**Background**

A regional hospital authority moves linen, meals and supplies on wheeled carts that staff now push by hand. It will buy, by open tender, an autonomous cart mover: a battery-driven robot that drives under a parked cart, lifts on the cart's pins and takes it to another ward. The contract covers 200 robots a year for five years.

**Goals**

- Carry 218 kg on the pins. The cart's own castors keep rolling under the rest of its 326 kg.
- Travel at 2 m/s, and run 13 hours per charge at a mean draw of 120 W.
- Engage a cart within 7 s, and last 250,000 lifts.
- Cross bevelled sills up to 20 mm high, with edges of 1 in 5.
- Dock and charge unattended.
- Cost the authority no more than EUR 30,000 each.

**Constraints**

- Cart: two conical pins hang 472 mm apart across the direction of travel. Each has a 90 degree cone, 20 mm wide at the tip and 40 mm at the root. The tips are 335 mm above the floor and must be pushed up at least 10 mm. The rest of the cart leaves 380 mm of height and 650 mm between its castors.
- Length up to 1,150 mm, so that the robot stays within the cart's footprint. Mass up to 150 kg, for the service lift.
- Dock: two sprung contacts, 46 mm apart across the robot, press upward on faces 43 mm above the floor; 48 V, 30 A.
- Wards are wet-mopped and pipes drip: IP21.
- People share the corridors: ISO 3691-4 for driverless trucks applies, with an emergency stop within reach at each end.
- Ward technicians must be able to change the battery without lifting the robot.

# The design

**What the cart and the floor ask**

The pins take 218 × 9.81 = 2,140 N, or 1,070 N each. A 90 degree socket with a 42 mm mouth, flush with a deck 325 high, passes 10 mm under the tips. The 20 mm tip seats 11 mm below the rim, at 314, so the socket rises 21 mm before it touches and 31 mm before the pin has moved 10. I take a 35 mm lift.

Robot and cart weigh 128 + 326 = 454 kg. At 0.5 m/s² and 2% rolling drag they need 227 + 89 = 316 N.

**Choices weighed**

| Question | Taken | Rejected | Why |
|---|---|---|---|
| Grip on sills | Drive wheel and front caster on a pivoting bogie each side | Six wheels on a rigid frame | With 20 mm under the front casters, the drive wheels hang 20 × 338/604 = 11 mm off the floor |
| Lift | Hinged deck, raised by levers on wedges | Level table on a scissor | 400 mm legs folded into 18 mm stand at about 4 degrees when the load comes on: 2,140/tan 4° = 31 kN |
| Lift drive | One gearmotor behind the base | A motor per socket | A second drive and its synchronising cost money; one pusher keeps both sides together |
| Covers | Injection moulding | Thermoforming | Scanner cut-outs, lamp openings and camera slots would all need trimming |

**Grip from a lever, not from ballast**

The bogie pivots lie 118 mm ahead of the drive axle. Driving forward, the front casters touch the floor 266 mm ahead of that axle and the rear ones 338 mm behind it. The sockets are 151 mm behind it, so the payload puts 2,140 × 187/456 = 880 N on the pivots. About 100 kg of the robot rests on the bogies and rear casters; with its centre taken over the drive axle, it adds 730 N. The drive wheels get 148/266 of the sum, 890 N. At a friction of 0.5 that gives 445 N against 316. On a sill's 1 in 5 edge the rear casters' 1.5 kN ask 300 + 89 = 389 N. These need frictions of 0.36 and 0.44, which a wet-mopped floor may not give: grip there has to be measured, and ballast added or acceleration cut to suit. The wheels' load grows with the payload, so ten 8 mm steel plates, 6.5 kg in all, are ballast enough on a dry floor, under the mass limit.

A 20 mm sill under both drive wheels turns each bogie 4.3 degrees and the chassis 1.4 the other way: 5.7 of the 6.5 available. Under both front casters it takes 3.2 of 4; crossed askew, with one caster on the sill, it can take up all 4. Rubber buffers soften both ends before steel meets steel.

**Wheel drives**

Each 200 mm wheel has a bought 500 W motor with a brake and a 15:1 right-angle gearbox.

- Torque: 1.59 × 15 × 0.95 = 22.7 N m, rated at 22.5; 316 N asks 15.8 per wheel.
- Speed: 2 m/s is 191 rpm, or 2,865 rpm at the motor, which is built for 3,000.
- Bearings: two 40 × 62 × 12 ball bearings carry each wheel on a spigot, so the gearbox shaft passes little but torque.
- Tread: twelve 8 mm studs, 4 deep, key it to the hub. At 45 N m peak they see 500 N/(12 × 32 mm²) = 1.3 MPa.

The rear casters carry most when reversing, about 0.9 kN each against a rating of 150 kg; askew on a sill one alone may bear most of both loads, over 1.5 kN, which asks for a stronger caster.

**Lifting in 18 mm of height**

The base is 300 high, the module's plate 3 thick and the deck's underside at 321. The long deck plate hinges at its front edge, and a tongue on it takes up the short rear plate: the deck rises like a roof. Its ridge reaches about 370, under the cart's 380.

Two arms, 130 mm between end pins, push up beside the sockets, 464 mm from the front hinge. Each tip takes 1,070 × 514/464 = 1.2 kN. The rollers sit 56 mm from the arm's pivot, so they press on the wedges with about 2.8 kN per arm, and the pivot pulls up with 1.6 kN. Two 12 × 15 bars beside each arm close these forces within the module, which can then be load-tested on the bench.

Four 10 degree wedges on one pusher run on PTFE-lined strips. I estimate 1.8 kN of pull, still to be tested. The motor gives 4 N m at 200 rpm; gears of 40 and 20 teeth turn a Tr12×2 screw at 400 rpm with 2 N m. At 35% efficiency that is 2.2 kN, and the 75 mm stroke takes 5.6 s. The screw's lead angle of 3.3 degrees, against a friction angle of about 6 at that efficiency, holds the load at rest without a brake; creep under the shaking of travel is to be tested.

The 40 mm square gearmotor can't lie under the deck. It hangs in a deep cap behind the base, which the length limit allows.

**Materials and processes at 200 a year**

| Pieces | Material | Process | What it asks of the shape |
|---|---|---|---|
| Chassis plates, trays | S235, mostly 4 mm | Laser, fold, weld, powder coat | Tabs and slots locate the plates |
| Bogie arms | S355, 10 mm | Laser, bore, weld | Flat profile |
| Module plate, pusher | S355 | Laser, countersink | Flush heads |
| Deck plates | S235, 4 mm | Laser, fold, powder coat | Side flanges 23 to 51 deep on the main plate |
| Bed bars, thrust bars | S235 | Sawn; thrust bars also milled | Stock sections |
| Lift arms, roller pins, cart sockets | 42CrMo4 | Milled or turned | Pin holes reamed in one set-up |
| Gears | 16MnCr5 | Hobbed, case hardened | Ground bores |
| Wedges | Wear steel 450 HB | Milled | Plain ramps |
| Wheel hubs, treads | Aluminium 6061, TPU | Turned; tread moulded on | Grooves and holes as keys |
| Base covers | PC-ABS, 3 mm | Injection moulded | 3 degree ledges, no slides |
| Module end caps | ABS | Routed from plate | Round pocket corners |
| Stop and camera holders, control panel | PA12 | Nylon powder printing | Free form, no tools |

Five years make 1,000 sets of covers. One mould serves both side covers, so three moulds do for four pieces. Sheet stays laser-cut and folded, without press tools for the chassis.

**Seeing, stopping and keeping dry**

Safety scanners at two opposite corners look out through a waist in the covers. Two depth cameras in the nose see what lies above and below the scan. Stop buttons at both ends are wired in series. Wheels, brakes and lift each stop on two channels.

Drips through the deck's seam can land on two gasketed lids, and grooves in the top cover drain the module plate's long windows.

**Battery and cables**

A 48 V, 45 Ah pack of 117 cells, 18 Wh each, gives 2,106 Wh/120 W = 17.6 h. It slides out to the rear along a tunnel that falls 2 degrees, because the module's cap hangs behind the base. A lever parts it from its connector.

Aged to 80% of its capacity, where packs are usually replaced, it still gives 2,106 × 0.8/120 = 14.0 h; a 34 Ah pack would give only 10.6. The cells are of the common 21700 size, 13 in series and 9 abreast. They lie lengthwise, 3 × 8 to a layer: at a pitch of 22.5 mm a layer takes 68 × 180 of the case's 75 × 198, and five layers of 76 take 380 of its 545. At 70 g each the cells weigh 8.2 kg and a 2 mm aluminium case 1.8, which leaves 4 of the pack's 14 kg for the rest. What the larger pack adds in cost has to be worked out.

Leads to the bogies lie in loops under the trays, to give way over the swing. Each cover has its own plug, and the module has two.

**Assembly and service**

1. Weld and coat the chassis; fit contacts, electrics and boards.
2. Screw in the rear casters, offer up the finished bogies and push one axle through both.
3. Fit scanners, cameras, bumpers and top cover.
4. Build the lift module on its plate, bolt it down with four M8 and plug it in.
5. Fit side and front covers, deck plates and battery, then the rear cover.

**Check against the brief**

| Target | Verdict |
|---|---|
| 218 kg on the pins | Lift force 2.2 kN against an estimated 1.8; to be tested |
| Pins pushed up 10 mm | Met: 14 mm |
| 2 m/s | Met at 48 V: 2,865 of 3,000 rpm; on a nearly empty pack to be tested: at 13 × 3 = 39 V the rated speed falls to 2,440, or 1.7 m/s, which may ask for a faster winding or a lower gear ratio |
| 13 h | Met at 120 W: 17.6 h with a new pack, 14.0 h with one aged to 80% of its capacity, if drained fully; 13 h takes 93% of that, so cut-off and reserve must be settled |
| Lift in 7 s | Met: 5.6 s at rated speed |
| 250,000 lifts | To be tested, once wear of the lead nut, which slides 650 km on its screw, and fatigue of the roller pins are worked out |
| 20 mm sills | Swing met when crossed squarely: 5.7 of 6.5 and 3.2 of 4 degrees; crossing askew and climbing loaded to be tested |
| Length, width | Met: 1,008 of 1,150 over the buttons, 580 of 650; the nose reaches 654 ahead of the pins, so the buyer must say where they sit in the footprint |
| Under the cart | Met on a level floor: 325 lowered, about 370 at the raised ridge; rear casters on a sill lift that to 385, so ask whether the cart's underside rises with its pins |
| 150 kg | Met: 128 kg |
| Docking | Faces met: 43 high, 46 apart; docking unattended and heating at 30 A to be tested; a full charge needs 13 × 4.2 = 54.6 V, which the buyer has to confirm for the 48 V dock |
| IP21, ISO 3691-4 | IP21 to be tested; ISO 3691-4 missed while the deck's gaps can crush fingers, the rest of it to be tested |
| Stop at each end | Fitted, 312 high; reach under a parked cart to be tested |
| Battery change | Met: from the rear, robot on its wheels |
| EUR 30,000 | Not costed; one lift motor, three cover moulds and folded sheet serve it |

The raised deck opens gaps at its sides and its seam, which can crush fingers when the loaded deck comes down. Warning marks aren't enough: the design must close these gaps over the whole stroke before release. Beside the rear plate's front end they open to about 40 mm, more than a fixed rim in the 18 mm under the lowered deck can cover. How a guard closes them there, and bridges the seam as it bends, has to be worked out. The model still has these open gaps.

Trade-offs I accept:

- The sockets tilt 3.9 degrees, so the pins bear unevenly; their wear belongs in the life test.
- The whole module must come off to replace the electronics on the trays.
- The rear cover has to duck under the module's cap.

design.py (build123d, millimetres) builds the pieces and their assembly, and ends with product, the parts list, where each made piece names the folder of its shop programs. Its other words: bodies: what moves as one, the first standing still; joins: how the copies of a body hold; joints: a tree, each at 0 in the pose drawn; stops: copies that meet at the end of a range; couples: gears, screws, belts and cables; followers: pushed along until they touch; rolls: how it runs on the floor; cables: drawn only; order: each copy with the way it comes from, and how far; show: about six seconds of the product at work; along: threaded on before the wire is fixed; bends: pressed aside as the other moves; carries: the load of its use; yearly: how many are made in a year; spec: the ratings, loads, sizes and flows of such a product; drives: what moves each axis; tools: tool points with their payload; tolerances: datums, sizes and fits that matter, by piece. Part 1 of 5:

FILE: design.py
"""Autonomous cart mover robot: a differential-drive base under a slim deck that rises like a roof at its cross seam.

The nose points to -x and the robot's left side is -y; the origin lies on the floor between the drive wheels.
"""
import functools
import math
from collections import namedtuple

from build123d import *

SIDES = (-1, 1)
LOW = (Align.CENTER, Align.CENTER, Align.MIN)
HIGH = (Align.CENTER, Align.CENTER, Align.MAX)
CLEAR = {2: 2.4, 3: 3.4, 4: 4.5, 5: 5.5, 6: 6.6, 8: 9}  # clearance holes
PITCH = {2: 0.4, 3: 0.5, 4: 0.7, 5: 0.8, 6: 1, 8: 1.25, 12: 1.75}
SUNK_HEAD = 2.24  # ISO 10642 head over thread diameter
LEAD_IN = 0.5


def mirrored(points):
    """The points and their mirror images across y = 0."""
    return [(x, s * y) for x, y in points for s in SIDES]


def all_round(points):
    """The points in all four quadrants."""
    return [(sx * x, sy * y) for x, y in points for sx in SIDES for sy in SIDES]


def grid(centre, dx, dy):
    return [(centre[0] + x, centre[1] + y) for x, y in all_round([(dx / 2, dy / 2)])]


def ring_of(diameter, count, start=0):
    return [(diameter / 2 * math.cos(a := math.radians(start + 360 * k / count)), diameter / 2 * math.sin(a)) for k in range(count)]


# ---- Covers of the base. Each is drawn facing -y, the way its mould opens.
HALF_LENGTH, HALF_WIDTH, BASE_HEIGHT, CORNER_R = 390, 280, 300, 52
WALL, RETURN, SEAM_GAP = 3, 12, 0.3
RELIEF_RETURN, RELIEF_FROM = 6, 135  # the lower edge turns in less at the front corners, where the casters rise with the bogies
WAIST_X, WAIST_Y = 316, 205  # the scanners stand on two corners of the waist
BLOCK_X, BLOCK_Y = 220, 110  # where the corner blocks begin
SEAM_X = 339
LEDGE_SLOPE, EDGE_DRAFT = 0.052, 0.03  # 3 degrees on ledges and roofs
BAND_FOOT_Z, LEDGE_Z, ROOF_Z = 123, 177, 213  # heights at the waist wall; these faces slope from there
BLOCK_TOP_Z, PANEL_TOP_Z, RIM_TOP_Z = 277, 297.8, 228
BAND_LOW_Z, UPPER_LOW_Z = 127, 217  # heights at the outline
BUMPER_Z, BUMPER_TOP_Z = 274, 296
SCOOP_WIDTH, SCOOP_Z, SCOOP_DEPTH = 96, 252, 12
LAMP_FROM_BLOCK, LAMP_Z, LAMP_SIZE, LAMP_HOLE, LAMP_PROUD = 41, 235, (42, 22), (38, 18), 4
COVER_SCREW_Z, COVER_HOLE, POCKET_D, POCKET_DEPTH = 195, 8, 19, 4
SCANNER_PAD_R, SCANNER_PAD_DROP, SCANNER_HOLE_R, SCANNER_LIP = 71, 6, 46, (3, 1.5)
SKIRT_Z, SKIRT_LEAN, SKIRT_TAPER, SKIRT_BEVEL = 34, 0.056, 0.098, 13
GUSSET_SLOPE = 0.56
PANEL_CORNER = 215  # the rear cover is open beyond this, for the control panel
Cover = namedtuple("Cover", "half depth block waist_half waist fan recess screw scanner bulge skirt")
SIDE = Cover(HALF_LENGTH + 40, HALF_WIDTH, BLOCK_X, WAIST_X, WAIST_Y, (0,), (16, 6), 188, -1, (128, 226), (189, 262.5))
FRONT = Cover(HALF_WIDTH, HALF_LENGTH, BLOCK_Y, WAIST_Y, WAIST_X, (0, 30, 60), (5, 24), 105, 1, (95, None), None)
REAR = FRONT._replace(bulge=(95, 345), skirt=(81, 374))  # middle of the rear cover
# The camera nose: a bowl whose cheeks look inward and up. Points are (across, out, height).
NOSE_TOP, NOSE_CHIN, NOSE_FOOT_Z, NOSE_FOOT_HALF = (64, 345, 176), (64, 383.5, 57), 46, 76.5
NOSE_LEAN, CHEEK_TURN, BOWL_FLOOR_SLOPE, CHIN_SLOPE, JAW_TURN, JAW_LEAN, NOSE_TAPER = 0.18, 0.53, 0.76, 1.33, 1.1, 0.116, 0.24
CHEEK_LEAN = (NOSE_CHIN[1] - NOSE_TOP[1]) / (NOSE_TOP[2] - NOSE_CHIN[2])
SLOT_ENDS, SLOT_WIDTH, SLOT_BEVEL = ((55, 84), (72, 149)), 16, (20.5, 2.5)

STRIP_OUT, STRIP_PITCH, STRIP_HOLE, STRIP_HOLE_Z = 40, 30, 5, 206  # status lights in the roof of the waist

# ---- Bumpers and top cover
BUMPER_PROUD, BUMPER_INNER, BUMPER_EDGE_R = 10, 20, 8
CORNER = (HALF_LENGTH - CORNER_R, HALF_WIDTH - CORNER_R)
BUMPER_ARM = CORNER[0] - BLOCK_X
BUMPER_SCREWS = [(28, -28), (28, -95), (-28, 28), (-95, 28)]
BUMPER_THREADS, BUMPER_SEAT = [(28, -62), (-62, 28)], 15  # for the top cover and the module
# The proximity sensors lie in the bumpers, and look down and out through the covers' scoops
SENSOR_SIZE, SENSOR_TILT, SENSOR_ALONG, SENSOR_POCKET, SENSOR_GROOVE = (14, 22, 11), 35, -45, (36, 57), (5, 5)
TOP_T, TOP_INSET = 4, 1
LID_CENTRE, LID_SIZE, LID_SCREWS, LID_T = (266, 100), (124, 66), (112, 54), 2  # behind the arms and wedges of the lift
GASKET_T, GASKET_FITTED, LID_RIM, LID_HOLE, LID_LEAD = 2, 1.4, 12, 16, 5  # foam under each lid; the module's two leads pass sealing grommets in the right one
DRAIN_X, DRAIN_FROM, DRAIN = 240, 170, (8, 1.5)  # grooves lead drip water out of the windows of the module's base plate
TOP_SCREWS, MODULE_BOLTS = [all_round([(CORNER[0] + x, CORNER[1] + y)]) for x, y in BUMPER_THREADS]

# ---- Chassis: 4 mm steel, welded
SHEET, BEND_R = 4, 4
TUNNEL_HALF, SPINE_END, FLOOR_FROM = 38.5, 305, -245  # the battery has 1 of play a side
FLOOR_LIP = 489.5  # along the tunnel: the floor runs on as a lip that takes the battery's weight first, and backs the rear cover's skirt
TAB, TAB_LENGTH, TAB_PLAY = 20, 3.5, 0.2  # tabs and slots locate the plates for welding
FLOOR_TABS, TRAY_TABS, RIB_FEET, RIB_HEADS, END_TAB_Z = (-90, 120, 330), (-150, 150), (60, 145), (105, 200), 245
TUNNEL_TILT = 2  # its floor lies on the axle's sleeve and falls to the rear, so that the battery slides out under the module's rear cap
SPINE_OUT = TUNNEL_HALF + SHEET
TRAY_Z, SHELF_Z = 228, BUMPER_Z - SHEET  # top of the trays, underside of the shelves
BULKHEAD_HALF, BULKHEAD_LOW_HALF, BULKHEAD_LOW_Z, BULKHEAD_TAB = 148, 70, 104, (18, 76)
TRAY_OUT = WAIST_Y - POCKET_DEPTH - WALL
TRAY_END, TRAY_NECK, TRAY_ARCH, TRAY_TAB_Z = 236, 128, 120, 181
ARCH_Z, TYRE_RELIEF_Z, TYRE_RELIEF = 206, 217, (48, 26)  # the tyre keeps 3 from the skirt at the bogie's stop
RIB_X, RIB_HOLES, RIB_HOLE, WAY_Z = 226, (85, 125, 178), 25, (TRAY_Z + SHELF_Z) / 2
SHELF_X, SHELF_END, SHELF_HALF = 222, 374, 263  # their ends back the upper edges of the end covers
RAIL, RAIL_Y, RAIL_END = BUMPER_TOP_Z - BUMPER_Z, 236, 262
TIES_AT, TIE_WIDTH, TIE_T = (40, 215, 390), 40, 5  # over the battery; along the tunnel, from the axle
SPINE_WINDOWS, SPINE_WINDOW_Z = (-180, -50, 80), (122, 198)
CABLE_HOLE, MOTOR_CABLE_AT, BATTERY_CABLE_X = 30, (-190, 85), -268
HARNESS_X, HARNESS_R, TRIM_T = (-SPINE_END + 5, -RIB_X - 6), 5, 1  # the harness crosses the spines here, ahead of the battery
MAT_SIZE, MAT_AT = (20, 146), (-SHELF_X - 9, 121)  # it climbs onto the front shelves over rubber
WELD_NUT = (10, 5)  # DIN 928, M6

# ---- Bogies and drive wheels
WHEEL_D, WHEEL_WIDTH, TRACK, TREAD_T = 200, 38, 403, 8
WHEEL_Z = WHEEL_D / 2
TREAD_GROOVE, TREAD_STUD, TREAD_STUDS = (11, 4, 2), (8, 4), 12  # keys of the tread in the rim: two grooves (from the middle, wide, deep), and studs (across, deep)
PIVOT_X, PIVOT_Z, AXLE_D = -118, 69, 25
BOGIE_SWING = (-6.5, 4)  # drive wheel up, front caster up: a 20 mm sill under them takes 5.7 and 3.2 degrees
HORNS_X, HORN_R = (RIB_X, -RIB_X), 6  # at each end of the swing a buffer is squeezed, and then a horn of the arm meets the tray right under a rib
SLEEVE_D, SLEEVE_HALF = 36, 62
ARM_T, ARM_Y, ARM_EYE_R = 10, 170, 24
HUB_Y = (64, 176)
BUSH_D, BUSH_LENGTH, BUSH_FLANGE, BUSH_WALL = 28, 16.5, 35, 1.5
DISC_D, DISC_T = 38, 3
DISC_Y = HUB_Y[1] + BUSH_WALL + 0.3
AXLE_GROOVE, AXLE_CLIP_T, AXLE_HALF = 23.9, 1.2, 186  # DIN 471, 25
BUFFER_D, BUFFER_H, BUFFER_THREAD, BUFFERS_X, BUFFER_SQUEEZE = 20, 20, 6, (160, -200), (4.5, 3)
MOTOR_TILT, GEARBOX, GEARBOX_BOLTS, PILOT_D, SHAFT_D, DRIVE_RATIO = 15, 96, 75, 60, 19, 15
MOTOR_D, MOTOR_FROM, MOTOR_LENGTH, BRAKE_LENGTH, ENCODER_LENGTH = 76, 80, 95, 32, 18
# Along the wheel's axis, from the arm's outer face
SPIGOT_FLANGE_D, SPIGOT_FLANGE_T, SPIGOT_BORE, SPIGOT_SHOULDER, SPIGOT_END = 130, 8, 32, 46, 44
BEARING_IN, BEARING_OUT, BEARING_W, BEARING_AT = 40, 62, 12, 15  # 6908, with C3 clearance for the press fit in the hub
SPIGOT_GROOVE, SPIGOT_CLIP_T = 37.5, 1.75  # DIN 471, 40
BEARING_END = BEARING_AT + 2 * BEARING_W
WHEEL_AT = TRACK / 2 - WHEEL_WIDTH / 2 - ARM_Y
RING_D, RING_T, RING_PCD, RING_HUB, RING_HUB_AT, RING_REGISTER = 94, 6, 76, 31, 16, 2
RING_AT = WHEEL_AT + WHEEL_WIDTH - RING_T
RIM_D, DISH_D, WHEEL_HOLE, WHEEL_HOLE_PCD = WHEEL_D - 2 * TREAD_T, 164, 24, 126
WHEEL_KEY, WHEEL_KEY_AT, WHEEL_KEYWAY = (6, 25), 30, (3.5, 2.8)  # DIN 6885
WEIGHT_T, WEIGHT_COUNT, WEIGHT_END, WEIGHT_BOLTS = 8, 5, 165, [(130, 75), (130, 125)]

# ---- Casters
CASTER_X, CASTER_Y, CASTER_D, CASTER_WIDTH, TRAIL, CASTER_HEIGHT = 302, 188, 125, 33, 36, 146
CASTER_Z = CASTER_D / 2
CASTER_RIM_D, CASTER_DISC_D, CASTER_STEM, MOUNT_T, MOUNT_REACH, NOSE_REACH = 115, 96, 12, 12, 32, 20
MOUNT_BACK = 18  # behind a rear caster's stem; short, so that the rear cover drops past it
FORK_IN, FORK_OUT, FORK_CHEEK, CROWN_Z = 18, 21, 28.5, 129
GUARD_T, GUARD_REACH, GUARD_TOP, GUARD_LOW, GUARD_EYE, GUARD_HOLE = 3, 72, 14.5, -28.5, 18, 8.5

# ---- Battery, sensors and electrics, apart from scanners' optics and cameras' faces
BATTERY, BATTERY_REAR, BATTERY_SOCKET_AT = (545, 75, 198), 421.5, 95  # its rear face along the tunnel, and its socket over its sole
TUNNEL = Pos(PIVOT_X, 0, PIVOT_Z) * Rot(0, TUNNEL_TILT, 0) * Pos(0, 0, SLEEVE_D / 2 + SHEET)  # on top of the battery floor
BATTERY_END = SPINE_END + SHEET
SOCKET_X, SOCKET_Z, SOCKET_DEPTH = -239, 190, 14
SOCKET_SCREWS = [(s * 18, SOCKET_Z) for s in SIDES]
# The lever's fork takes a pin on the battery's side. Its pivot is given along the tunnel and over its floor.
LEVER_AT, LEVER_SWING, LEVER_R, LEVER_REACH, LEVER_W, LEVER_T, LEVER_BORE = (413, -15), 52, 27, 63, 20, 10, 8.2
DRIVE_PIN_D, DRIVE_PIN_UP, DRIVE_PIN_OUT, FORK_SLOT, PRONG, STOP_REACH, HANDLE_BACK = 8, 25, 54, 8.4, (10, 37), 16, 16
BATTERY_TRAVEL = math.sqrt((LEVER_R + DRIVE_PIN_D / 2) ** 2 - DRIVE_PIN_UP**2)  # the pin then stands on the rim of the lever's disc
GUIDE_SIZE, GUIDE_FLARE, GUIDE_Z, GUIDE_SCREWS, GUIDE_SEAT = (18, 24, 90), 7, 215, (16, 60), 8  # funnel at the tunnel's mouth
SHOULDER, LEVER_WASHER_T, PIVOT_HOLE, LOCK_HOLE, STOP_SCREW_HEAD = 12, 1.6, 6.2, 5.8, 7
LOCK_THREAD, LOCK_TRAVEL, LOCK_GAP = 17, 5, 1.2  # index plunger M10x1
LUG_REACH, LUG_T, LUG_H, LUG_ROOM = 8.5, 1, 12, (14, 20)  # ring lugs on the backs of the charge pads
CHARGER_SIZE, CHARGER_SCREWS, PAD_Z, PAD_SIZE, PAD_Y, PAD_T = (44, 74, 13), [(-9, 88), (9, 88)], 43, (42, 24), 23, 3
SCANNER_Z, SCANNER_R, OPTICS_Z, SCANNER_PCD = (221, 250), 53, (176, 206), 60
# Three hollow screws level each scanner: with the covers off, spanners reach their collars and lock nuts under the shelf.
# Disc springs under the M5 screws hold the scanner on them with 300 N each, and let them turn.
LEVELLER_D, LEVELLER_LENGTH, LEVELLER_COLLAR, LEVELLER_NUT, DISC_SPRINGS = 12, 27, (14, 6), (18, 6), (10, 5.2, 1.1)
CAMERA, CAMERA_SCREWS, CAMERA_SUNK = (90, 25, 25), 45, 5
HOLDER_SCREWS = [(-14, 115), (14, 115), (0, 140)]
PANEL_FROM, PANEL_TO, PANEL_FLOOR_Z = (340, -275.5), (385.5, -217), 222
PANEL_SCREWS, PANEL_BUTTONS = [(330, -240), (346, -218)], [(-12, 235), (12, 235), (-12, 253), (12, 253)]
BUTTON_HOLE = 12.2
END_SOCKET, SIDE_SOCKET = (125, 249), (210, 252)  # M8 sockets for the covers' leads, in bulkhead or wing and in a rib
ANTENNA_X, ANTENNA_SIZE = 100, (90, 20, 6)
# Units on the trays: middle, size. Each is held by two ears on its long axis, y.
Unit = namedtuple("Unit", "at size")
EAR, EAR_T, PORT_PITCH, PORT_DROP, PORT_DEPTH = 7, 3, 20, 14, 4  # each socket has 35 free before it, for plug and bend
FULL_ROW = (-2, -1, 0, 1, 2)
CONTACTOR = Unit((-185, 152), (45, 50, 60))
COMPUTER = Unit((-98, -118), (112, 112, 45))
CONVERTER = Unit((180, -118), (64, 110, 38))
MOTOR_DRIVER = Unit((-112, 118), (76, 112, 40))
SAFETY_PLC = Unit((92, 118), (90, 104, 50))
ROUTER = Unit((198, 118), (44, 104, 34))
INERTIAL = Unit((-268, 86), (30, 30, 14))
SPEAKER = Unit((268, -86), (48, 48, 24))
MODULE_BOX, MODULE_PLUG_PITCH = Unit(LID_CENTRE, (48, 36, 22)), 24
BOARD_T, STANDOFF_H, STANDOFF_D = 1.6, 10, 4.2
POWER_BOARD, CARRIER_BOARD, LIFT_BOARD = Unit((52, -118), (130, 90)), Unit((-14, 118), (80, 120)), Unit((442, 125), (64, 140))
BOARD_EDGE = 5
# Upright plugs on the boards, from each board's middle
POWER_PLUGS = {"battery": (-52, 6), "left motor": (-28, -20), "right motor": (8, -20), "converter": (52, 0)}
CARRIER_PLUGS = {"supply": (-21, -47), "computer": (17, -52), "left encoder": (-25, -33), "right encoder": (-25, -23), "controller": (-24, -9), "left brake": (-31, 14), "right brake": (-31, 28),
                 "safety": (24, 2), "router": (31, -40), "speaker": (31, -18), "corner 1": (-21, 53), "corner 2": (-7, 53), "corner 3": (7, 53), "corner 4": (21, 53)}
LIFT_PLUGS = {"supply": (-20, -37), "motor": (16, -51), "encoder": (-10, -61), "base": (-17, 19), "front stop": (-21, 31), "rear stop": (22, 31), "lower limit": (-21, 42), "upper limit": (-21, 52), "button": (22, 43)}

# ---- Deck of the module
MODULE_HALF, DECK_HALF, DECK_Z, DECK_T, LIFT = 502.5, 284, 325, 4, 35
UNDER_Z = DECK_Z - DECK_T
PLATE_T = 3
PLATE_Z = BASE_HEIGHT + PLATE_T  # top of the module's base plate
PLATE_HALF, PLATE_END, PLATE_EAR = 278, 393, (200, 228, 462)
DECK_END, REAR_END, DECK_SEAM, DECK_GAP, REAR_SWING = 370, 369, 216, 3, 23.5
MAIN_FLANGE = [(-DECK_END, 302), (-BLOCK_X + 2, 296.5), (DECK_SEAM, 274)]  # lower edges of the side flanges
REAR_FLANGE = [(DECK_SEAM + DECK_GAP, 298), (292, 298), (REAR_END, 313)]
NOTCH_X, NOTCH_Y = 355, (-20, 122)
HATCH_X, HATCH_HALF, HATCH_GAP, HATCH_R = (-280, -80), 172, 0.6, 3
LEDGE_WIDTH, LEDGE_HALF, STUD_IN, STUD_Y, HATCH_STUD = 32, 168, 8, 150, (4, 10)  # the hatch guards the pusher: it is nutted to its ledges from below
CUP_X, CUP_Y, CUP_D, CUP_MOUTH, CUP_DEPTH, CUP_SCREWS = 151, RAIL_Y, 50, 42, 13, (62, 56)
CUP_FLANGE, CUP_FLANGE_T, CUP_STEM, CUP_LOW_Z, CUP_DRAIN = 55, 5, 40, 308, 12
TONGUE_SCREW, TONGUE_X, TONGUE_HALF = 182, (150, 242), 25  # 23 under the rear plate when lowered, 12 when raised and 7 at the stop
TONGUE_STUD_X = 206  # a weld stud under the main plate is the tongue's second fixing, and keeps it from turning
# The main plate's flanges are shallow at the front, where the hatch weakens it too. A stringer in each bend stiffens them, past the ends of the pusher,
# and a channel on each side of the hatch closes a box with the plate. Both stay 2 above the base plate
STIFFENER_H, STIFFENER_FROM = 16, -366
STRINGER_W, STRINGER_R, STRINGER_Y, STRINGER_END = 12, 1.5, 271.5, -75
CHANNEL_W, CHANNEL_T, CHANNEL_BEND_R, CHANNEL_Y, CHANNEL_END = 45, 3, 3, 198.5, -202
REST_AT, REST_D, REST_T = (273, 309), 12, 10
HINGE_Z, FRONT_HINGE_X, REAR_HINGE_X, PIN_D, PRESS = 315, -363, 359, 6, 0.03
FRONT_HINGES, REAR_HINGES, HINGE_SCREWS = (-240, 0, 240), (-257, -57, 257), (10, 31)
KNUCKLE_W, KNUCKLE_LENGTH, FORK_W, FORK_LENGTH, FORK_SCREW, HINGE_GAP = 14, 40, 34, 19, (12, 12), 15.2
KNUCKLE_BORE, CORNER_CUT = 6.1, 3.5
CAP_LOW_Z, CAP_DEEP_Z, CAP_DEEP_X, CAP_SKIN, CAP_RIM, CAP_EDGE_R = 301, 275, 398, 7, 6, 3
THIN_SKIN = 3  # only over the stop buttons and the lift's drive, whose housing props it
CAP_SHOULDER, CAP_NOSE_HALF, CAP_R, POCKET_R, CAP_THREAD = 397, 222, 35, 8.5, 10
FRONT_CAP_X, REAR_CAP_X = DECK_END + 1.5, DECK_END + DECK_GAP
FRONT_CAP_SCREWS = mirrored([(388, 255), (478, 200), (388, 75), (482, 105)])
REAR_CAP_SCREWS = mirrored([(384, 255), (384, 160), (450, 214)])
CAP_FLOOR_T, CAP_FLOOR_SCREWS = 2, [*mirrored([(412, 260), (487, 196)]), (490, -60), (490, 100)]
HOLDER_Y, HOLDER_DEPTH, STOP_BAY, STOP_SUNK, STOP_Z = (-26, 76), 30, 50, 19, 312.5
STOP_HOLE, STOP_HEAD = 16.2, 24
INSET_X, INSET_Y, INSET_SUNK, INSET_T = (422, 462), (86, 184), 1.5, 1
COVER_WAY_OUT, COVER_STOP = 13, 16  # the rear cover drops once it is 8 out; the cap's floor stops it at 16, which is 5 short of the lift's board
LOWER_BUTTON = (20, 289)

# ---- Lift: a screw draws four wedges under the rollers of two arms; screw, gears, wedges and pins run in grease
PIN_Z, ARM_PIVOT_X, ROLLER_X, ARM_TIP_X = 313, -29, 27, 101
LIFT_ARM_W, LIFT_ARM_H, LUG_W, FORK_DEPTHS = 30, 15, 12, (30, 15)
ARM_GAPS = (12.4, 15)  # forks at the pivot and at the tip, which leaves room for the deck's side play
BRACKET_X, BRACKET_W, BRACKET_SCREWS = (-58, -41, -4), 28, [(-50, -8), (-50, 8), (-10, 0)]
# The arm pulls its bracket up with 1.6 kN and presses the wedges down with 2.8: a bar on each side closes these forces within the module.
BED_BAR_X, BED_BAR_SIZE, BED_BAR_OUT, BED_BAR_SCREWS = (-70, 110), (12, 15), 36, (-60, 5, 35, 100)
ROLLER_D, ROLLER_W, ROLLER_Y, ROLLER_PIN_HALF, ROLLER_SEAT = 14, 10, 20.4, 28.5, 7
WEDGE_ANGLE, WEDGE_T, WEDGE_TIP_X, WEDGE_PEAK_X, LINER_T = 10, 8, 30, -54, 1
PUSHER_Z, PUSHER_T, BAR_X, BAR_SCREWS, STEM_HALF = 310, 6, (-197, -152), (-187, -162), 26
POSTS_X, POST_NECK, POST_COLLAR, POST_PCD, POST_PLAY = (-40, 110), 14, 36, 26, 0.3
NUT_X, NUT_SIZE, SCREW_Z, SCREW_D, SCREW_LEAD, JOURNAL_D = 270, (24, 24, 18), 310, 12, 2, 8
SWITCH_X, SWITCH_Y, FLAG_OUT = 5, 44, 52  # the flag is sensed some 5 before each stop, and the encoder counts on from there
HOUSING_X, HOUSING_Y, HOUSING_LOW_Z, HOUSING_TOP_Z = (376, PLATE_END, 401, 420), (-70, 42), 279, 321.6  # foot, body, gear room, motor plate
HOUSING_SCREWS = [(385, -48), (385, -14), (385, 12)]
# The housing bears on two bars at the screw's own height; dowels pass the thrust into the base plate, and the bars' length keeps the drive from tipping.
THRUST_BAR_X, THRUST_BAR_Y, THRUST_BAR_SIZE, THRUST_BAR_SCREWS, THRUST_DOWEL_X, THRUST_DOWEL = 100, 33, (12, 14), (110, 190, 270, 345), 320, (5, 12)
THRUST_STEP, TIE_Z, TIE_SEAT_X, TIE_THREAD = (360, 316.5), 308.5, 396, 13  # the step is the rear plate's stop
DUCT_SIZE, DUCT_WALL, DUCTS = (240, 14, 5), 0.7, [(-140, 82), (252, 49)]  # keep the leads clear of the pusher
MODULE, PINION_TEETH, GEAR_TEETH, PINION_W, GEAR_W, THRUST_D, THRUST_T = 1, 20, 40, 12, 10, 21, 4
GEAR_Z = 299.5
GEAR_Y = -math.sqrt((MODULE * (PINION_TEETH + GEAR_TEETH) / 2) ** 2 - (SCREW_Z - GEAR_Z) ** 2)
PINION_X = HOUSING_X[2] + THRUST_T
GEAR_X = PINION_X + PINION_W - GEAR_W  # the wider pinion keeps the gear off the thrust washer
LIFT_MOTOR, LIFT_MOTOR_LENGTH, LIFT_PILOT, LIFT_SHAFT, LIFT_MOTOR_SCREWS = 40, 135, 22, 10, 28
MOTOR_FACE_X = HOUSING_X[3] + SHEET
DOWEL_DEPTH, DOWEL_SLIP = 8, 4.05
PLATE_SCREWS, PLATE_DOWELS = [(-62, 287), (-62, 313), (22, 287), (22, 313)], [(-62, 300), (22, 300)]


def swung(point, pivot, degrees):
    """A point (x, z) after its lever has risen about the pivot."""
    c, s, x, z = math.cos(math.radians(degrees)), math.sin(math.radians(degrees)), point[0] - pivot[0], point[1] - pivot[1]
    return pivot[0] + c * x - s * z, pivot[1] + s * x + c * z


DECK_ANGLE = math.degrees(math.asin(LIFT / (CUP_X - FRONT_HINGE_X)))
SLOT_X, SLOT_Z = swung((ARM_TIP_X, PIN_Z), (FRONT_HINGE_X, HINGE_Z), DECK_ANGLE)
ARM_ANGLE = DECK_ANGLE + math.degrees(math.asin(((SLOT_Z - PIN_Z) * math.cos(math.radians(DECK_ANGLE)) - (SLOT_X - ARM_PIVOT_X) * math.sin(math.radians(DECK_ANGLE))) / (ARM_TIP_X - ARM_PIVOT_X)))
ROLLER_UP = swung((ROLLER_X, PIN_Z), (ARM_PIVOT_X, PIN_Z), ARM_ANGLE)
STROKE = round((ROLLER_UP[1] - PIN_Z) / math.tan(math.radians(WEDGE_ANGLE)) + ROLLER_UP[0] - ROLLER_X, 1)

# ======== Helpers


def outline(points, radius=0):
    """A polygon; a point's third number, or else radius, rounds that corner."""
    turn = sum(a[0] * b[1] - b[0] * a[1] for a, b in zip(points, [*points[1:], points[0]]))
    with BuildSketch() as sketch:
        Polygon(*[p[:2] for p in (points if turn > 0 else points[::-1])], align=None)
        for p in points:
            if r := p[2] if len(p) > 2 else radius:
                fillet(sketch.vertices().sort_by_distance((p[0], p[1], 0))[0], r)
    return sketch.sketch


def symmetric(points):
    """Half an outline at y > 0, closed by its mirror image."""
    return [*points, *[(p[0], -p[1], *p[2:]) for p in points[::-1]]]


def holes(points, diameter):
    """Round holes in the open sketch."""
    with Locations(*points):
        Circle(diameter / 2, mode=Mode.SUBTRACT)


def window(x0, x1, y0, y1, radius):
    """A window with round corners in the open sketch."""
    with Locations(((x0 + x1) / 2, (y0 + y1) / 2)):
        RectangleRounded(abs(x1 - x0), abs(y1 - y0), radius, mode=Mode.SUBTRACT)


def tabs(points, size):
    """Tabs on the open sketch."""
    with Locations(*points):
        Rectangle(*size)


def tab_slots(points, size):
    """Slots for tabs of that size in the open sketch."""
    with Locations(*points):
        Rectangle(size[0] + TAB_PLAY, size[1] + TAB_PLAY, mode=Mode.SUBTRACT)


def block(x0, x1, y0, y1, z0, z1, mode=Mode.ADD):
    with Locations(((x0 + x1) / 2, (y0 + y1) / 2, (z0 + z1) / 2)):
        Box(abs(x1 - x0), abs(y1 - y0), abs(z1 - z0), mode=mode)


def rod(diameter, z0, z1, at=((0, 0),), plane=Plane.XY, mode=Mode.ADD):
    """Round bars along the plane's normal, from z0 to z1."""
    with Locations(*[plane.location * Pos(x, y, (z0 + z1) / 2) for x, y in at]):
        Cylinder(diameter / 2, abs(z1 - z0), mode=mode)


def bore(diameter, z0, z1, at=((0, 0),), plane=Plane.XY):
    rod(diameter, z0, z1, at, plane, Mode.SUBTRACT)


def countersink(points, thread, z, depth, plane=Plane.XY):
    """Clearance holes for ISO 10642 screws whose heads lie flush at z."""
    with Locations(*[plane.location * Pos(x, y, z) for x, y in points]):
        CounterSinkHole(CLEAR[thread] / 2, SUNK_HEAD * thread / 2, depth, 90)


def lead_in(diameter, z0, z1, at=((0, 0),), plane=Plane.XY):
    """Chamfers both mouths of the bores that run from z0 to z1."""
    for z, turn in ((z0, 0), (z1, 180)):
        with Locations(*[plane.location * Pos(x, y, z) * Rot(turn, 0, 0) for x, y in at]):
            Cone(diameter / 2 + LEAD_IN, diameter / 2 - 0.1, LEAD_IN + 0.1, align=LOW, mode=Mode.SUBTRACT)


def turned(*points):
    """Revolves a profile of (diameter, z) about z in the open part."""
    with BuildSketch(Plane.XZ) as profile:
        add(outline([(d / 2, z) for d, z in points]))
    revolve(profile.sketch, Axis.Z)


def placed(origin, z_dir=(0, 0, 1), x_dir=None):
    return Plane(origin=origin, z_dir=z_dir, x_dir=x_dir or ((0, 1, 0) if abs(z_dir[0]) > 0.9 else (1, 0, 0))).location


# ======== Covers of the base


def facet(out, across=0, height=0, per_across=0.0, per_height=0.0, side=1):
    """A face of a cover that stands `out` from the middle at that place, and changes at the given rates."""
    return Plane(origin=(side * across, -out, height), z_dir=(-side * per_across, -1, -per_height))


def flank(cover, half, height, per_height):
    """Both flanks of a skirt or tab, `half` from the middle at that height."""
    return [Plane(origin=(s * half, -cover.depth, height), z_dir=(s, -EDGE_DRAFT, -per_height)) for s in SIDES]


def slopes(cover, height, way):
    """A ledge (way 1) or a roof (-1) that thins outward, and fans round the corners."""
    turns = [(s, math.radians(a)) for a in cover.fan for s in (SIDES if a else (1,))]
    return [Plane(origin=(s * cover.waist_half, -cover.waist, height), z_dir=(s * LEDGE_SLOPE * math.sin(a), -LEDGE_SLOPE * math.cos(a), way)) for s, a in turns]


def faceted(facets, inset=0.0, start=None):
    """What lies behind all the facets."""
    with BuildPart() as body:
        if start:
            add(start)
        else:
            block(-HALF_LENGTH - 20, HALF_LENGTH + 20, -HALF_LENGTH - 60, -WAIST_Y / 2, -40, BASE_HEIGHT + 70)
        for plane in facets:
            split(bisect_by=plane.offset(-inset), keep=Keep.BOTTOM)
    return body.part


def scanner_round(cover, radius, z0, z1):
    """A round about the scanner that opens toward the inside."""
    with BuildPart() as body:
        with BuildSketch(Plane.XY.offset(z0)):
            with Locations((cover.scanner * cover.waist_half, -cover.waist)):
                Circle(radius)
                lean = math.radians(4)
                x, y = radius * math.cos(lean), -radius * math.sin(lean)
                add(outline([(-x, y), (x, y), (x + 90 * math.tan(lean), y + 90), (-x - 90 * math.tan(lean), y + 90)]))
        extrude(amount=z1 - z0)
    return body.part


def nose_bodies(inset):
    across, out, height = NOSE_TOP
    back = facet(out, 0, height, 0, -NOSE_LEAN)
    jaws = [facet(NOSE_CHIN[1], across, NOSE_CHIN[2], -JAW_TURN, JAW_LEAN, s) for s in SIDES]
    rim = faceted([*jaws, facet(NOSE_CHIN[1], 0, NOSE_CHIN[2], 0, CHIN_SLOPE), *slopes(FRONT, LEDGE_Z, 1)[:1]], inset)
    cheeks = [facet(out, across, height, CHEEK_TURN, -CHEEK_LEAN, s) for s in SIDES]
    bowl = [faceted([f], inset, rim) for f in (back, *cheeks, facet(NOSE_CHIN[1], 0, NOSE_CHIN[2], 0, -BOWL_FLOOR_SLOPE))]
    neck = [back, *[facet(FRONT.waist, FRONT.bulge[0], 0, -1, 0, s) for s in SIDES]]
    return [*bowl, faceted(neck, inset)]


def skirt_bodies(cover, inset):
    half, out = cover.skirt
    bevels = [facet(out, half - SKIRT_BEVEL, SKIRT_Z, -1, 2 * SKIRT_TAPER, s) for s in SIDES]
    skirt = [facet(out, 0, SKIRT_Z, 0, SKIRT_LEAN), *bevels, *slopes(cover, LEDGE_Z, 1)[:1]]
    bulge = [facet(cover.bulge[1]), *[facet(cover.waist, cover.bulge[0], 0, -1, 0, s) for s in SIDES]]
    return [faceted(skirt, inset), faceted(bulge, inset)]


def plan_body(cover, inset):
    with BuildPart() as body:
        with BuildSketch(Plane.XY.offset(-40)):
            RectangleRounded(2 * (cover.half - inset), 2 * (cover.depth - inset), CORNER_R - inset)
        extrude(amount=BASE_HEIGHT + 110)
        split(bisect_by=Plane.XZ.offset(WAIST_Y / 2), keep=Keep.TOP)
    return body.part


def turned_round(plane):
    return Plane(origin=plane.origin, z_dir=-plane.z_dir)


@functools.cache
def lower_form(cover, inset):
    """Lower band with its skirt or nose, and the waist."""
    band = faceted(slopes(cover, LEDGE_Z, 1), inset, plan_body(cover, inset))
    with BuildPart() as form:
        add(faceted([facet(cover.waist)], inset))
        for side in SIDES:
            add(faceted([facet(cover.depth, cover.block, 0, 1, 0, side)], inset, band))
        for body in skirt_bodies(cover, inset) if cover.skirt else nose_bodies(inset):
            add(body)
    return form.part


@functools.cache
def cover_form(cover, inset):
    """The cover as a solid body; with an inset, the room behind its wall."""
    low, high = cover.recess
    lean = (low - high) / (BUMPER_TOP_Z - UPPER_LOW_Z)
    recess = [facet(cover.depth - low, 0, UPPER_LOW_Z, 0, lean), *[facet(cover.depth, cover.block, 0, 1, 0, s) for s in SIDES]]
    scoop_floor = facet(cover.depth, 0, SCOOP_Z, 0, -SCOOP_DEPTH / (BUMPER_Z - SCOOP_Z))
    scoops = [[scoop_floor, facet(cover.depth, cover.block, 0, -1, 0, s), facet(cover.depth, cover.block + SCOOP_WIDTH, 0, 1, 0, s)] for s in SIDES]
    with BuildPart() as upper:
        add(faceted(slopes(cover, ROOF_Z, -1), inset, plan_body(cover, inset)))
        for hollow in (recess, *scoops):
            add(faceted([turned_round(f) for f in hollow], -inset), mode=Mode.SUBTRACT)
        add(faceted(slopes(cover, ROOF_Z - SCANNER_PAD_DROP, -1), inset, scanner_round(cover, SCANNER_PAD_R - inset, LEDGE_Z, LAMP_Z)))
    half, foot, taper = (cover.skirt[0], SKIRT_Z, SKIRT_TAPER) if cover.skirt else (NOSE_FOOT_HALF, NOSE_FOOT_Z, NOSE_TAPER)
    sole = Plane(origin=(0, -cover.depth + 20, foot), z_dir=(0, -EDGE_DRAFT, -1))
    with BuildPart() as profile:  # as seen from the front: band, gussets, skirt
        add(faceted(slopes(cover, BAND_FOOT_Z, -1), inset))
        add(faceted([*flank(cover, cover.block, BAND_LOW_Z, GUSSET_SLOPE), sole], inset))
        add(faceted([*flank(cover, half, foot, taper), sole], inset))
    with BuildPart() as form:
        add(lower_form(cover, inset))
        add(profile.part, mode=Mode.INTERSECT)
        add(upper.part)
        with Locations(*[placed((s * cover.screw, -cover.waist + POCKET_DEPTH + inset, COVER_SCREW_Z), (0, -1, 0)) for s in SIDES]):
            Cone(POCKET_D / 2 + inset, POCKET_D / 2 + inset + 0.2, POCKET_DEPTH + 0.1, align=LOW, mode=Mode.SUBTRACT)
    return form.part


@functools.cache
def cover_backs(cover):
    """The hollows that open to the inside: behind the wall, behind the turned-in lower edge, and round the scanner."""
    edge_top = Plane.XY.offset(BAND_LOW_Z + 2 * WALL)
    under = faceted([edge_top], 0, lower_form(cover, RETURN))
    reliefs = [faceted([edge_top, facet(cover.depth, RELIEF_FROM, 0, 1, 0, s)], 0, lower_form(cover, RELIEF_RETURN)) for s in SIDES if cover is FRONT]
    return [cover_form(cover, WALL), under, *reliefs, scanner_round(cover, SCANNER_HOLE_R, LEDGE_Z - 12, UPPER_LOW_Z + 8)]


@functools.cache
def cover_share(cover):
    """The part of the ring of covers that is this one's, from seam to seam."""
    slant = (SEAM_X - WAIST_X) / (HALF_WIDTH - WAIST_Y)
    if cover is SIDE:
        edge = [(WAIST_X - SEAM_GAP - 30 * slant, WAIST_Y - 30), (WAIST_X - SEAM_GAP + 140 * slant, WAIST_Y + 140)]
    else:
        edge = [(WAIST_Y - 11, WAIST_X - 30), (WAIST_Y - WALL - 1, WAIST_X + 0.6), (WAIST_Y + 1, WAIST_X + 0.6), (WAIST_Y + 141, WAIST_X + 0.6 + 140 * slant), (WAIST_Y + 141, HALF_LENGTH + 60)]
    with BuildPart() as share:
        with BuildSketch(Plane.XY.offset(-40)):
            add(outline([*[(a, -d) for a, d in edge], *[(-a, -d) for a, d in edge[::-1]]]))
        extrude(amount=BASE_HEIGHT + 110)
    return share.part


def lamp_places(cover):
    return [placed((s * (cover.block + LAMP_FROM_BLOCK), -cover.depth, LAMP_Z), (0, -1, 0)) for s in SIDES]


def strip_hole(cover):
    """Where the status light's lead goes in, at the end without a scanner."""
    return -cover.scanner * (cover.waist_half - 45)


def cover_shell(cover):
    with BuildPart() as top:  # the upper edge runs under the bumpers and the top cover
        corner = [Plane(origin=(-PANEL_CORNER, -cover.depth, 0), z_dir=(-1, -EDGE_DRAFT, 0))] if cover is REAR else []
        add(faceted([*slopes(cover, BLOCK_TOP_Z, 1), *corner]))
        gate_land = Plane.XY.offset(PANEL_TOP_Z - LEDGE_SLOPE * (cover.depth - cover.recess[1] - cover.waist))
        add(faceted([*slopes(cover, PANEL_TOP_Z, 1)[:1], gate_land, *flank(cover, cover.block - 0.8, 0, 0)]))
        if corner:
            add(faceted(slopes(cover, RIM_TOP_Z, 1)))
    with BuildPart() as shell:
        add(cover_form(cover, 0))
        add(faceted(slopes(cover, LEDGE_Z + SCANNER_LIP[1], 1), 0, scanner_round(cover, SCANNER_HOLE_R + SCANNER_LIP[0], LEDGE_Z - 6, LEDGE_Z + 6)))  # lip round the scanner
        add(cover_share(cover), mode=Mode.INTERSECT)
        add(top.part, mode=Mode.INTERSECT)
        for hollow in cover_backs(cover):
            add(hollow, mode=Mode.SUBTRACT)
        with BuildSketch(*[place * Pos(0, 0, -WALL - 1) for place in lamp_places(cover)]):
            RectangleRounded(*LAMP_HOLE, 3)
        extrude(amount=WALL + 2, taper=-1, mode=Mode.SUBTRACT)
        bore(COVER_HOLE, cover.waist - 10, cover.waist, [(s * cover.screw, COVER_SCREW_Z) for s in SIDES], Plane.XZ)
        with Locations(placed((strip_hole(cover), -cover.waist + WALL, STRIP_HOLE_Z), (0, -1, 0))):
            Cone(STRIP_HOLE / 2, STRIP_HOLE / 2 + 0.1, WALL + 0.1, align=LOW, mode=Mode.SUBTRACT)
    return shell.part


@functools.cache
def make_side_cover():
    return cover_shell(SIDE)


@functools.cache
def make_rear_cover():
    return cover_shell(REAR)


def cheek_out(across, height):
    return NOSE_TOP[1] + CHEEK_TURN * (across - NOSE_TOP[0]) + CHEEK_LEAN * (NOSE_TOP[2] - height)


@functools.cache
def make_front_cover():
    with BuildPart() as cover:
        add(cover_shell(FRONT))
        for side in SIDES:
            (a0, z0), (a1, z1) = SLOT_ENDS
            with BuildSketch(Plane.XZ.offset(NOSE_TOP[1])):  # the cameras look through these
                SlotCenterPoint((side * (a0 + a1) / 2, (z0 + z1) / 2), (side * a1, z1), SLOT_WIDTH - 0.6)
            extrude(amount=35, taper=-1, mode=Mode.SUBTRACT)
            ends = [Vector(side * a, -cheek_out(a, z), z) for a, z in SLOT_ENDS]
            with BuildSketch(Plane(origin=(ends[0] + ends[1]) / 2, x_dir=ends[1] - ends[0], z_dir=(-side * CHEEK_TURN, -1, CHEEK_LEAN))):
                SlotCenterToCenter((ends[1] - ends[0]).length - 1, SLOT_BEVEL[0])
            extrude(amount=-SLOT_BEVEL[1], taper=45, mode=Mode.SUBTRACT)
    return cover.part


SENSOR_WAYS = [Pos(0, SENSOR_ALONG), Pos(SENSOR_ALONG, 0) * Rot(0, 0, 90)]  # in each arm of a bumper, x looks outward


def bumper_outline():
    out = CORNER_R + BUMPER_PROUD
    half = [(-BUMPER_ARM, BUMPER_INNER), (-BUMPER_ARM, CORNER_R), (BUMPER_PROUD - BUMPER_ARM, out)]
    return outline([(BUMPER_INNER, BUMPER_INNER, 12), *half, (out, out, out), *[(y, x) for x, y in half[::-1]]])


def make_bumper():
    height = BUMPER_TOP_Z - BUMPER_Z
    with BuildPart() as bumper:
        extrude(bumper_outline(), amount=height, dir=(0, 0, 1))
        fillet([e for e in bumper.edges().group_by(Axis.Z)[-1] if max(e.center().X, e.center().Y) > CORNER_R or e.geom_type == GeomType.CIRCLE and e.radius > CORNER_R], BUMPER_EDGE_R)
        with Locations(*[(x, y, height) for x, y in BUMPER_SCREWS]):
            CounterBoreHole(CLEAR[6] / 2, 5.5, height - BUMPER_SEAT)
        bore(8, 0, height, BUMPER_THREADS)
        for way in SENSOR_WAYS:
            with BuildSketch(), Locations(way * Pos(sum(SENSOR_POCKET) / 2, 0)):
                RectangleRounded(SENSOR_POCKET[1] - SENSOR_POCKET[0], SENSOR_SIZE[1] + 0.6, 3.2)
            extrude(amount=SENSOR_SIZE[2], mode=Mode.SUBTRACT)
            with BuildSketch(), Locations(way * Pos((BUMPER_INNER + SENSOR_POCKET[0]) / 2, 0)):  # for the sensor's lead
                Rectangle(SENSOR_POCKET[0] - BUMPER_INNER + 2, SENSOR_GROOVE[0])
            extrude(amount=SENSOR_GROOVE[1], mode=Mode.SUBTRACT)
    return bumper.part


LIDS = mirrored([LID_CENTRE])
LID_HOLES = [p for at in LIDS for p in grid(at, *LID_SCREWS)]
LID_WAYS = [(s * MODULE_PLUG_PITCH / 2 + 0.5, 0) for s in SIDES]
LID_Z = BASE_HEIGHT + GASKET_FITTED
SCANNER_HOLES = [(WAIST_X + x, WAIST_Y + y) for x, y in ring_of(SCANNER_PCD, 3, 45)]


def compartment(x, y):
    window(x - LID_SIZE[0] / 2 + LID_RIM, x + LID_SIZE[0] / 2 - LID_RIM, y - LID_SIZE[1] / 2 + LID_RIM, y + LID_SIZE[1] / 2 - LID_RIM, 6)


def make_top_cover():
    x, y = HALF_LENGTH - TOP_INSET, HALF_WIDTH - TOP_INSET
    end, side = HALF_LENGTH - FRONT.recess[1], HALF_WIDTH - SIDE.recess[1]
    quarter = [(end, BLOCK_Y - x + end), (x, BLOCK_Y), (x, y, CORNER_R - TOP_INSET), (BLOCK_X, y), (BLOCK_X - y + side, side)]
    with BuildPart() as cover:
        with BuildSketch():
            add(outline(symmetric([*quarter, *[(-p[0], *p[1:]) for p in quarter[::-1]]])))
            for cx, cy in LIDS:  # compartments for the top module's connections
                compartment(cx, cy)
            holes(LID_HOLES, 3)
            holes([*TOP_SCREWS, *MODULE_BOLTS], CLEAR[8])
        extrude(amount=TOP_T)
        with BuildSketch(Plane.XY.offset(TOP_T)), Locations(*all_round([(DRAIN_X, HALF_WIDTH)])):
            SlotCenterToCenter(2 * (HALF_WIDTH - DRAIN_FROM), DRAIN[0], rotation=90)
        extrude(amount=-DRAIN[1], mode=Mode.SUBTRACT)
    return cover.part


def lid_plate(thickness):
    with BuildSketch() as plan:
        RectangleRounded(*LID_SIZE, 5)
        holes(grid((0, 0), *LID_SCREWS), CLEAR[3])
    extrude(plan.sketch, amount=thickness)


def make_blank_lid():
    with BuildPart() as lid:
        lid_plate(LID_T)
    return lid.part


def make_lid():
    with BuildPart() as lid:
        lid_plate(LID_T)
        bore(LID_HOLE, 0, LID_T, LID_WAYS)
    return lid.part


def make_lid_gasket():
    """Drawn free: the lid squeezes it by 30%."""
    with BuildPart() as gasket:
        lid_plate(GASKET_T)
        with BuildSketch():
            Rectangle(*LID_SIZE)
            compartment(0, 0)
        extrude(amount=GASKET_T, mode=Mode.INTERSECT)
    return gasket.part


# ======== Chassis. Upright plates are drawn flat, with their height as y.


def in_tunnel(along, up):
    """A place beside the battery's tunnel, in a spine's sketch."""
    at = (TUNNEL * Pos(along, 0, up)).position
    return Pos(at.X, at.Z) * Rot(0, 0, -TUNNEL_TILT)


LOCK_AT = (-HANDLE_BACK - LEVER_W / 2, LEVER_REACH)  # from the lever's pivot
SPINE_PIVOT, SPINE_LOCK, SPINE_STOP = [tuple(in_tunnel(LEVER_AT[0] + x, LEVER_AT[1] + y).position)[:2] for x, y in ((0, 0), LOCK_AT, (-STOP_REACH, 0))]


def make_spine():
    low = lambda x: (x, PIVOT_Z + SLEEVE_D / 2 - 3 - (x - PIVOT_X) * math.tan(math.radians(TUNNEL_TILT)))  # room for a weld under the floor
    lobe = [(*low(PIVOT_X - 60), 20), (PIVOT_X - 28, PIVOT_Z - 10, 6), (PIVOT_X + 28, PIVOT_Z - 10, 6), (*low(PIVOT_X + 60), 20)]
    heel = [(*low(SPINE_END - 60), 10), (SPINE_END - 38, SPINE_PIVOT[1] - 12, 10), (SPINE_END, SPINE_PIVOT[1] - 12, 6)]  # the left one carries the battery's lever
    with BuildPart() as spine:
        with BuildSketch():
            add(outline([*heel, (SPINE_END, BUMPER_TOP_Z), (-SPINE_END, BUMPER_TOP_Z), (-SPINE_END, BULKHEAD_LOW_Z), (*low(FLOOR_FROM), 20), *lobe]))
            tabs([(way * SPINE_END, END_TAB_Z) for way in SIDES], (2 * TAB_LENGTH, TAB))
            tab_slots([(x, TRAY_Z - SHEET / 2) for x in TRAY_TABS], (TAB, SHEET))
            for places, way in (([in_tunnel(x, 0) for x in FLOOR_TABS], Align.MAX), ([in_tunnel(x, BATTERY[2] + 1) for x in TIES_AT], Align.MIN)):  # notches for the floor and the ties
                with Locations(*places):
                    Rectangle(TAB + TAB_PLAY, 30, align=(Align.CENTER, way), mode=Mode.SUBTRACT)
            with Locations(in_tunnel(LEVER_AT[0] + 15, LEVER_AT[1] + DRIVE_PIN_UP)):  # way of the battery's pin
                SlotCenterToCenter(32, DRIVE_PIN_D + 3, mode=Mode.SUBTRACT)
            for at, diameter in ((SPINE_PIVOT, PIVOT_HOLE), (SPINE_LOCK, LOCK_HOLE), (SPINE_STOP, 4)):
                holes([at], diameter)
            with Locations((PIVOT_X, PIVOT_Z - 15)):  # saddle for the axle sleeve
                SlotCenterToCenter(30, SLEEVE_D, rotation=90, mode=Mode.SUBTRACT)
            for x in SPINE_WINDOWS:
                window(x, x + 100, *SPINE_WINDOW_Z, 20)
            holes([(BATTERY_CABLE_X, WAY_Z)], CABLE_HOLE)
            window(*HARNESS_X, BUMPER_Z, BUMPER_TOP_Z + 20, HARNESS_R)
        extrude(amount=SHEET)
    return spine.part


def make_tunnel_tie():
    with BuildPart() as tie:
        with BuildSketch():
            Rectangle(TIE_WIDTH, 2 * TUNNEL_HALF)
            tabs(mirrored([(0, TUNNEL_HALF)]), (TAB, 2 * TAB_LENGTH))
        extrude(amount=TIE_T)
    return tie.part

def make_battery_floor():
    with BuildPart() as floor:
        with BuildSketch():
            add(outline(symmetric([(FLOOR_FROM - PIVOT_X, TUNNEL_HALF), (FLOOR_LIP, TUNNEL_HALF, 6)])))
            tabs(mirrored([(x, TUNNEL_HALF) for x in FLOOR_TABS]), (TAB, 2 * TAB_LENGTH))
        extrude(amount=SHEET)
    return floor.part


MOUNT_TOP_Z = CASTER_HEIGHT + MOUNT_T
CHARGE_WAYS, CHARGE_HOLE = [(s * PAD_Y, SOCKET_Z - 30) for s in SIDES], 14


def make_bulkhead():
    half = [(*BULKHEAD_TAB, 5), (BULKHEAD_TAB[0], BULKHEAD_LOW_Z, 5), (BULKHEAD_LOW_HALF, BULKHEAD_LOW_Z, 6), (BULKHEAD_LOW_HALF, 130, 10), (BULKHEAD_HALF, 175, 6), (BULKHEAD_HALF, SHELF_Z)]
    with BuildPart() as bulkhead:
        with BuildSketch():
            add(outline([*half, *[(-p[0], *p[1:]) for p in half[::-1]]]))
            holes([(s * FRONT.screw, COVER_SCREW_Z) for s in SIDES], CLEAR[6])
            holes([*HOLDER_SCREWS, *CHARGER_SCREWS], 4)
            holes(CHARGE_WAYS, CHARGE_HOLE)
            holes(SOCKET_SCREWS, CLEAR[4])
            holes([(-END_SOCKET[0], END_SOCKET[1])], 8)
            tab_slots([(s * (TUNNEL_HALF + SHEET / 2), END_TAB_Z) for s in SIDES], (SHEET, TAB))
        extrude(amount=SHEET)
    return bulkhead.part


WING_THREADS = [(TUNNEL_HALF + GUIDE_SCREWS[0], GUIDE_Z + s * GUIDE_SCREWS[1] / 2) for s in SIDES]


def make_wing():
    """One half of the rear bulkhead, beside the battery's way out."""
    with BuildPart() as part:
        with BuildSketch():
            add(outline([(TUNNEL_HALF, MOUNT_TOP_Z), (BULKHEAD_HALF, MOUNT_TOP_Z), (BULKHEAD_HALF, SHELF_Z), (TUNNEL_HALF, SHELF_Z)]))
            holes([(REAR.screw, COVER_SCREW_Z)], CLEAR[6])
            holes(WING_THREADS, 4)
            holes([END_SOCKET], 8)
            tab_slots([(TUNNEL_HALF + SHEET / 2, END_TAB_Z)], (SHEET, TAB))
        extrude(amount=SHEET)
    return part.part


def ears(unit):
    return [(unit.at[0], unit.at[1] + s * (unit.size[1] / 2 + EAR - 2)) for s in SIDES]


def posts(board):
    return grid(board.at, board.size[0] - 2 * BOARD_EDGE, board.size[1] - 2 * BOARD_EDGE)


def on_side(unit, side):
    return unit._replace(at=(unit.at[0], side * abs(unit.at[1])))


TRAY_UNITS = {-1: [on_side(CONTACTOR, -1), COMPUTER, CONVERTER, SPEAKER], 1: [CONTACTOR, MOTOR_DRIVER, SAFETY_PLC, ROUTER, INERTIAL, MODULE_BOX]}
TRAY_BOARDS = {-1: POWER_BOARD, 1: CARRIER_BOARD}
BUFFERS = [(x, ARM_Y - ARM_T / 2) for x in BUFFERS_X]


def folded_edge(side, out, top, x0, x1, thickness, radius):
    """The quarter round by which a level sheet turns down at y = side x out."""
    with BuildPart() as bend:
        with BuildSketch(Plane.YZ.offset(x0)):
            with Locations((side * (out - radius - thickness), top - radius - thickness)):
                Circle(radius + thickness)
                Circle(radius, mode=Mode.SUBTRACT)
                Rectangle(radius + thickness, radius + thickness, align=(Align.MIN if side > 0 else Align.MAX, Align.MIN), mode=Mode.INTERSECT)
        extrude(amount=x1 - x0)
    return bend.part


def upright(y):
    """The plane of a plate that stands along x: sketch in (x, z), extrude toward -y."""
    return Plane.XZ.offset(-y)


def tray(side):
    edge, start = TRAY_OUT - BEND_R - SHEET, TRAY_Z - BEND_R - SHEET
    half = [(SPINE_END, SPINE_OUT), (SPINE_END, TRAY_NECK), (TRAY_END, TRAY_NECK, 6), (TRAY_END, edge)]
    skirt = [(TRAY_END, start), (TRAY_END, TRAY_TAB_Z, 6), (TRAY_ARCH + 20, TRAY_TAB_Z, 6), (TRAY_ARCH, ARCH_Z, 6), (TYRE_RELIEF[0], ARCH_Z, 10), (TYRE_RELIEF[1], TYRE_RELIEF_Z, 10)]
    with BuildPart() as part:
        with BuildSketch(Plane.XY.offset(TRAY_Z - SHEET)):
            add(outline([(p[0], side * p[1], *p[2:]) for p in (*half, *[(-p[0], *p[1:]) for p in half[::-1]])]))
            holes([p for unit in TRAY_UNITS[side] for p in ears(unit)], 4)
            holes(posts(TRAY_BOARDS[side]), STANDOFF_D)
            holes([(MOTOR_CABLE_AT[0], side * MOTOR_CABLE_AT[1])], CABLE_HOLE)
            tabs([(x, side * SPINE_OUT) for x in TRAY_TABS], (TAB, 2 * TAB_LENGTH))
            tab_slots([(way * RIB_X, side * y) for way in SIDES for y in RIB_FEET], (SHEET, TAB))
            if side < 0:
                holes([SPEAKER.at], SPEAKER.size[0] - 8)
        extrude(amount=SHEET)
        countersink([(x, side * y) for x, y in BUFFERS], 6, TRAY_Z, SHEET)
        add(folded_edge(side, TRAY_OUT, TRAY_Z, -TRAY_END, TRAY_END, SHEET, BEND_R))
        with BuildSketch(upright(side * (TRAY_OUT - SHEET / 2))):
            add(outline([*skirt, *[(-p[0], *p[1:]) for p in skirt[::-1]]]))
            holes([(s * SIDE.screw, COVER_SCREW_Z) for s in SIDES], CLEAR[6])
        extrude(amount=SHEET / 2, both=True)
    return part.part


def make_left_tray():
    return tray(-1)


def make_right_tray():
    return tray(1)


def make_rib():
    with BuildPart() as rib:
        with BuildSketch():
            add(outline([(SPINE_OUT, TRAY_Z), (TRAY_OUT + 4, TRAY_Z), (RAIL_Y + RAIL / 2, SHELF_Z - 14), (RAIL_Y + RAIL / 2, SHELF_Z), (SPINE_OUT, SHELF_Z)]))
            tabs([*[(y, TRAY_Z) for y in RIB_FEET], *[(y, SHELF_Z) for y in RIB_HEADS]], (TAB, 2 * TAB_LENGTH))
            holes([(y, WAY_Z) for y in RIB_HOLES], RIB_HOLE)
            holes([SIDE_SOCKET], 8)
        extrude(amount=SHEET)
    return rib.part


BUMPER_HOLES = [(CORNER[0] + x, CORNER[1] + y) for x, y in BUMPER_SCREWS]


def make_shelf():
    with BuildPart() as shelf:
        with BuildSketch():
            add(outline([(SHELF_X, SPINE_OUT), (SHELF_X, SHELF_HALF, 4), (CORNER[0] - 6, SHELF_HALF, 10), (SHELF_END, CORNER[1] - 14, 10), (SHELF_END, BLOCK_Y + 10, 4), (SPINE_END + SHEET, BLOCK_Y - 10, 10), (SPINE_END + SHEET, SPINE_OUT)]))
            holes(BUMPER_HOLES, CLEAR[6])
            holes(SCANNER_HOLES, LEVELLER_D)
            tab_slots([(RIB_X - SHEET / 2, y) for y in RIB_HEADS], (2 * SHEET, TAB))
            holes([(x, -y) for x, y in PANEL_SCREWS], CLEAR[4])
            window(RIB_X + 14, SPINE_END - 10, SPINE_OUT + 6, TRAY_NECK + 2, 10)
        extrude(amount=SHEET)
    return shelf.part


def make_rail():
    with BuildPart() as rail:
        Box(2 * RAIL_END, RAIL, RAIL, align=LOW)
    return rail.part


def make_rear_mount():
    inner = SPINE_OUT - CASTER_Y
    with BuildPart() as mount:
        with BuildSketch():
            add(outline([(-MOUNT_REACH - 12, inner), (MOUNT_BACK, inner), (MOUNT_BACK, MOUNT_REACH, 16), (-MOUNT_REACH, MOUNT_REACH, 24)]))
            holes([(0, 0)], CASTER_STEM)
        extrude(amount=MOUNT_T)
    return mount.part


def tube(outer, inner, z0, z1, edge=LEAD_IN):
    """A turned tube or ring with all its edges broken."""
    with BuildPart() as part:
        rod(outer, z0, z1)
        bore(inner, z0, z1)
        chamfer(part.edges().filter_by(GeomType.CIRCLE), edge)
    return part.part


def make_axle_sleeve():
    return tube(SLEEVE_D, AXLE_D, -SLEEVE_HALF, SLEEVE_HALF)


# ======== Bogies. Parts on the wheel's axis have it as z, which points outward.

AXLE_CLIP_Y = DISC_Y + DISC_T


def make_axle():
    with BuildPart() as axle:
        Cylinder((AXLE_D - 0.04) / 2, 2 * AXLE_HALF)
        chamfer(axle.edges().filter_by(GeomType.CIRCLE), 1)
        for side in SIDES:
            add(ring(AXLE_D + 1, AXLE_GROOVE, side * AXLE_CLIP_Y, side * (AXLE_CLIP_Y + AXLE_CLIP_T + 0.1)), mode=Mode.SUBTRACT)
    return axle.part


def ring(outer, inner, z0, z1):
    with BuildPart() as part:
        rod(outer, z0, z1)
        bore(inner, z0, z1)
    return part.part


def make_spacer_disc():
    return ring(DISC_D, AXLE_D + 0.4, 0, DISC_T)


def make_pivot_hub():
    return tube(SLEEVE_D, BUSH_D, 0, HUB_Y[1] - HUB_Y[0], 1)


GEARBOX_HOLES = ring_of(GEARBOX_BOLTS * math.sqrt(2), 4, 45)
NOSE_X = -CASTER_X - NOSE_REACH


def at_stop(k, x, below):
    """The point of the arm that stands at x, so far below the tray, at that end of the swing."""
    return swung((x, TRAY_Z - SHEET - below), (PIVOT_X, PIVOT_Z), BOGIE_SWING[k])
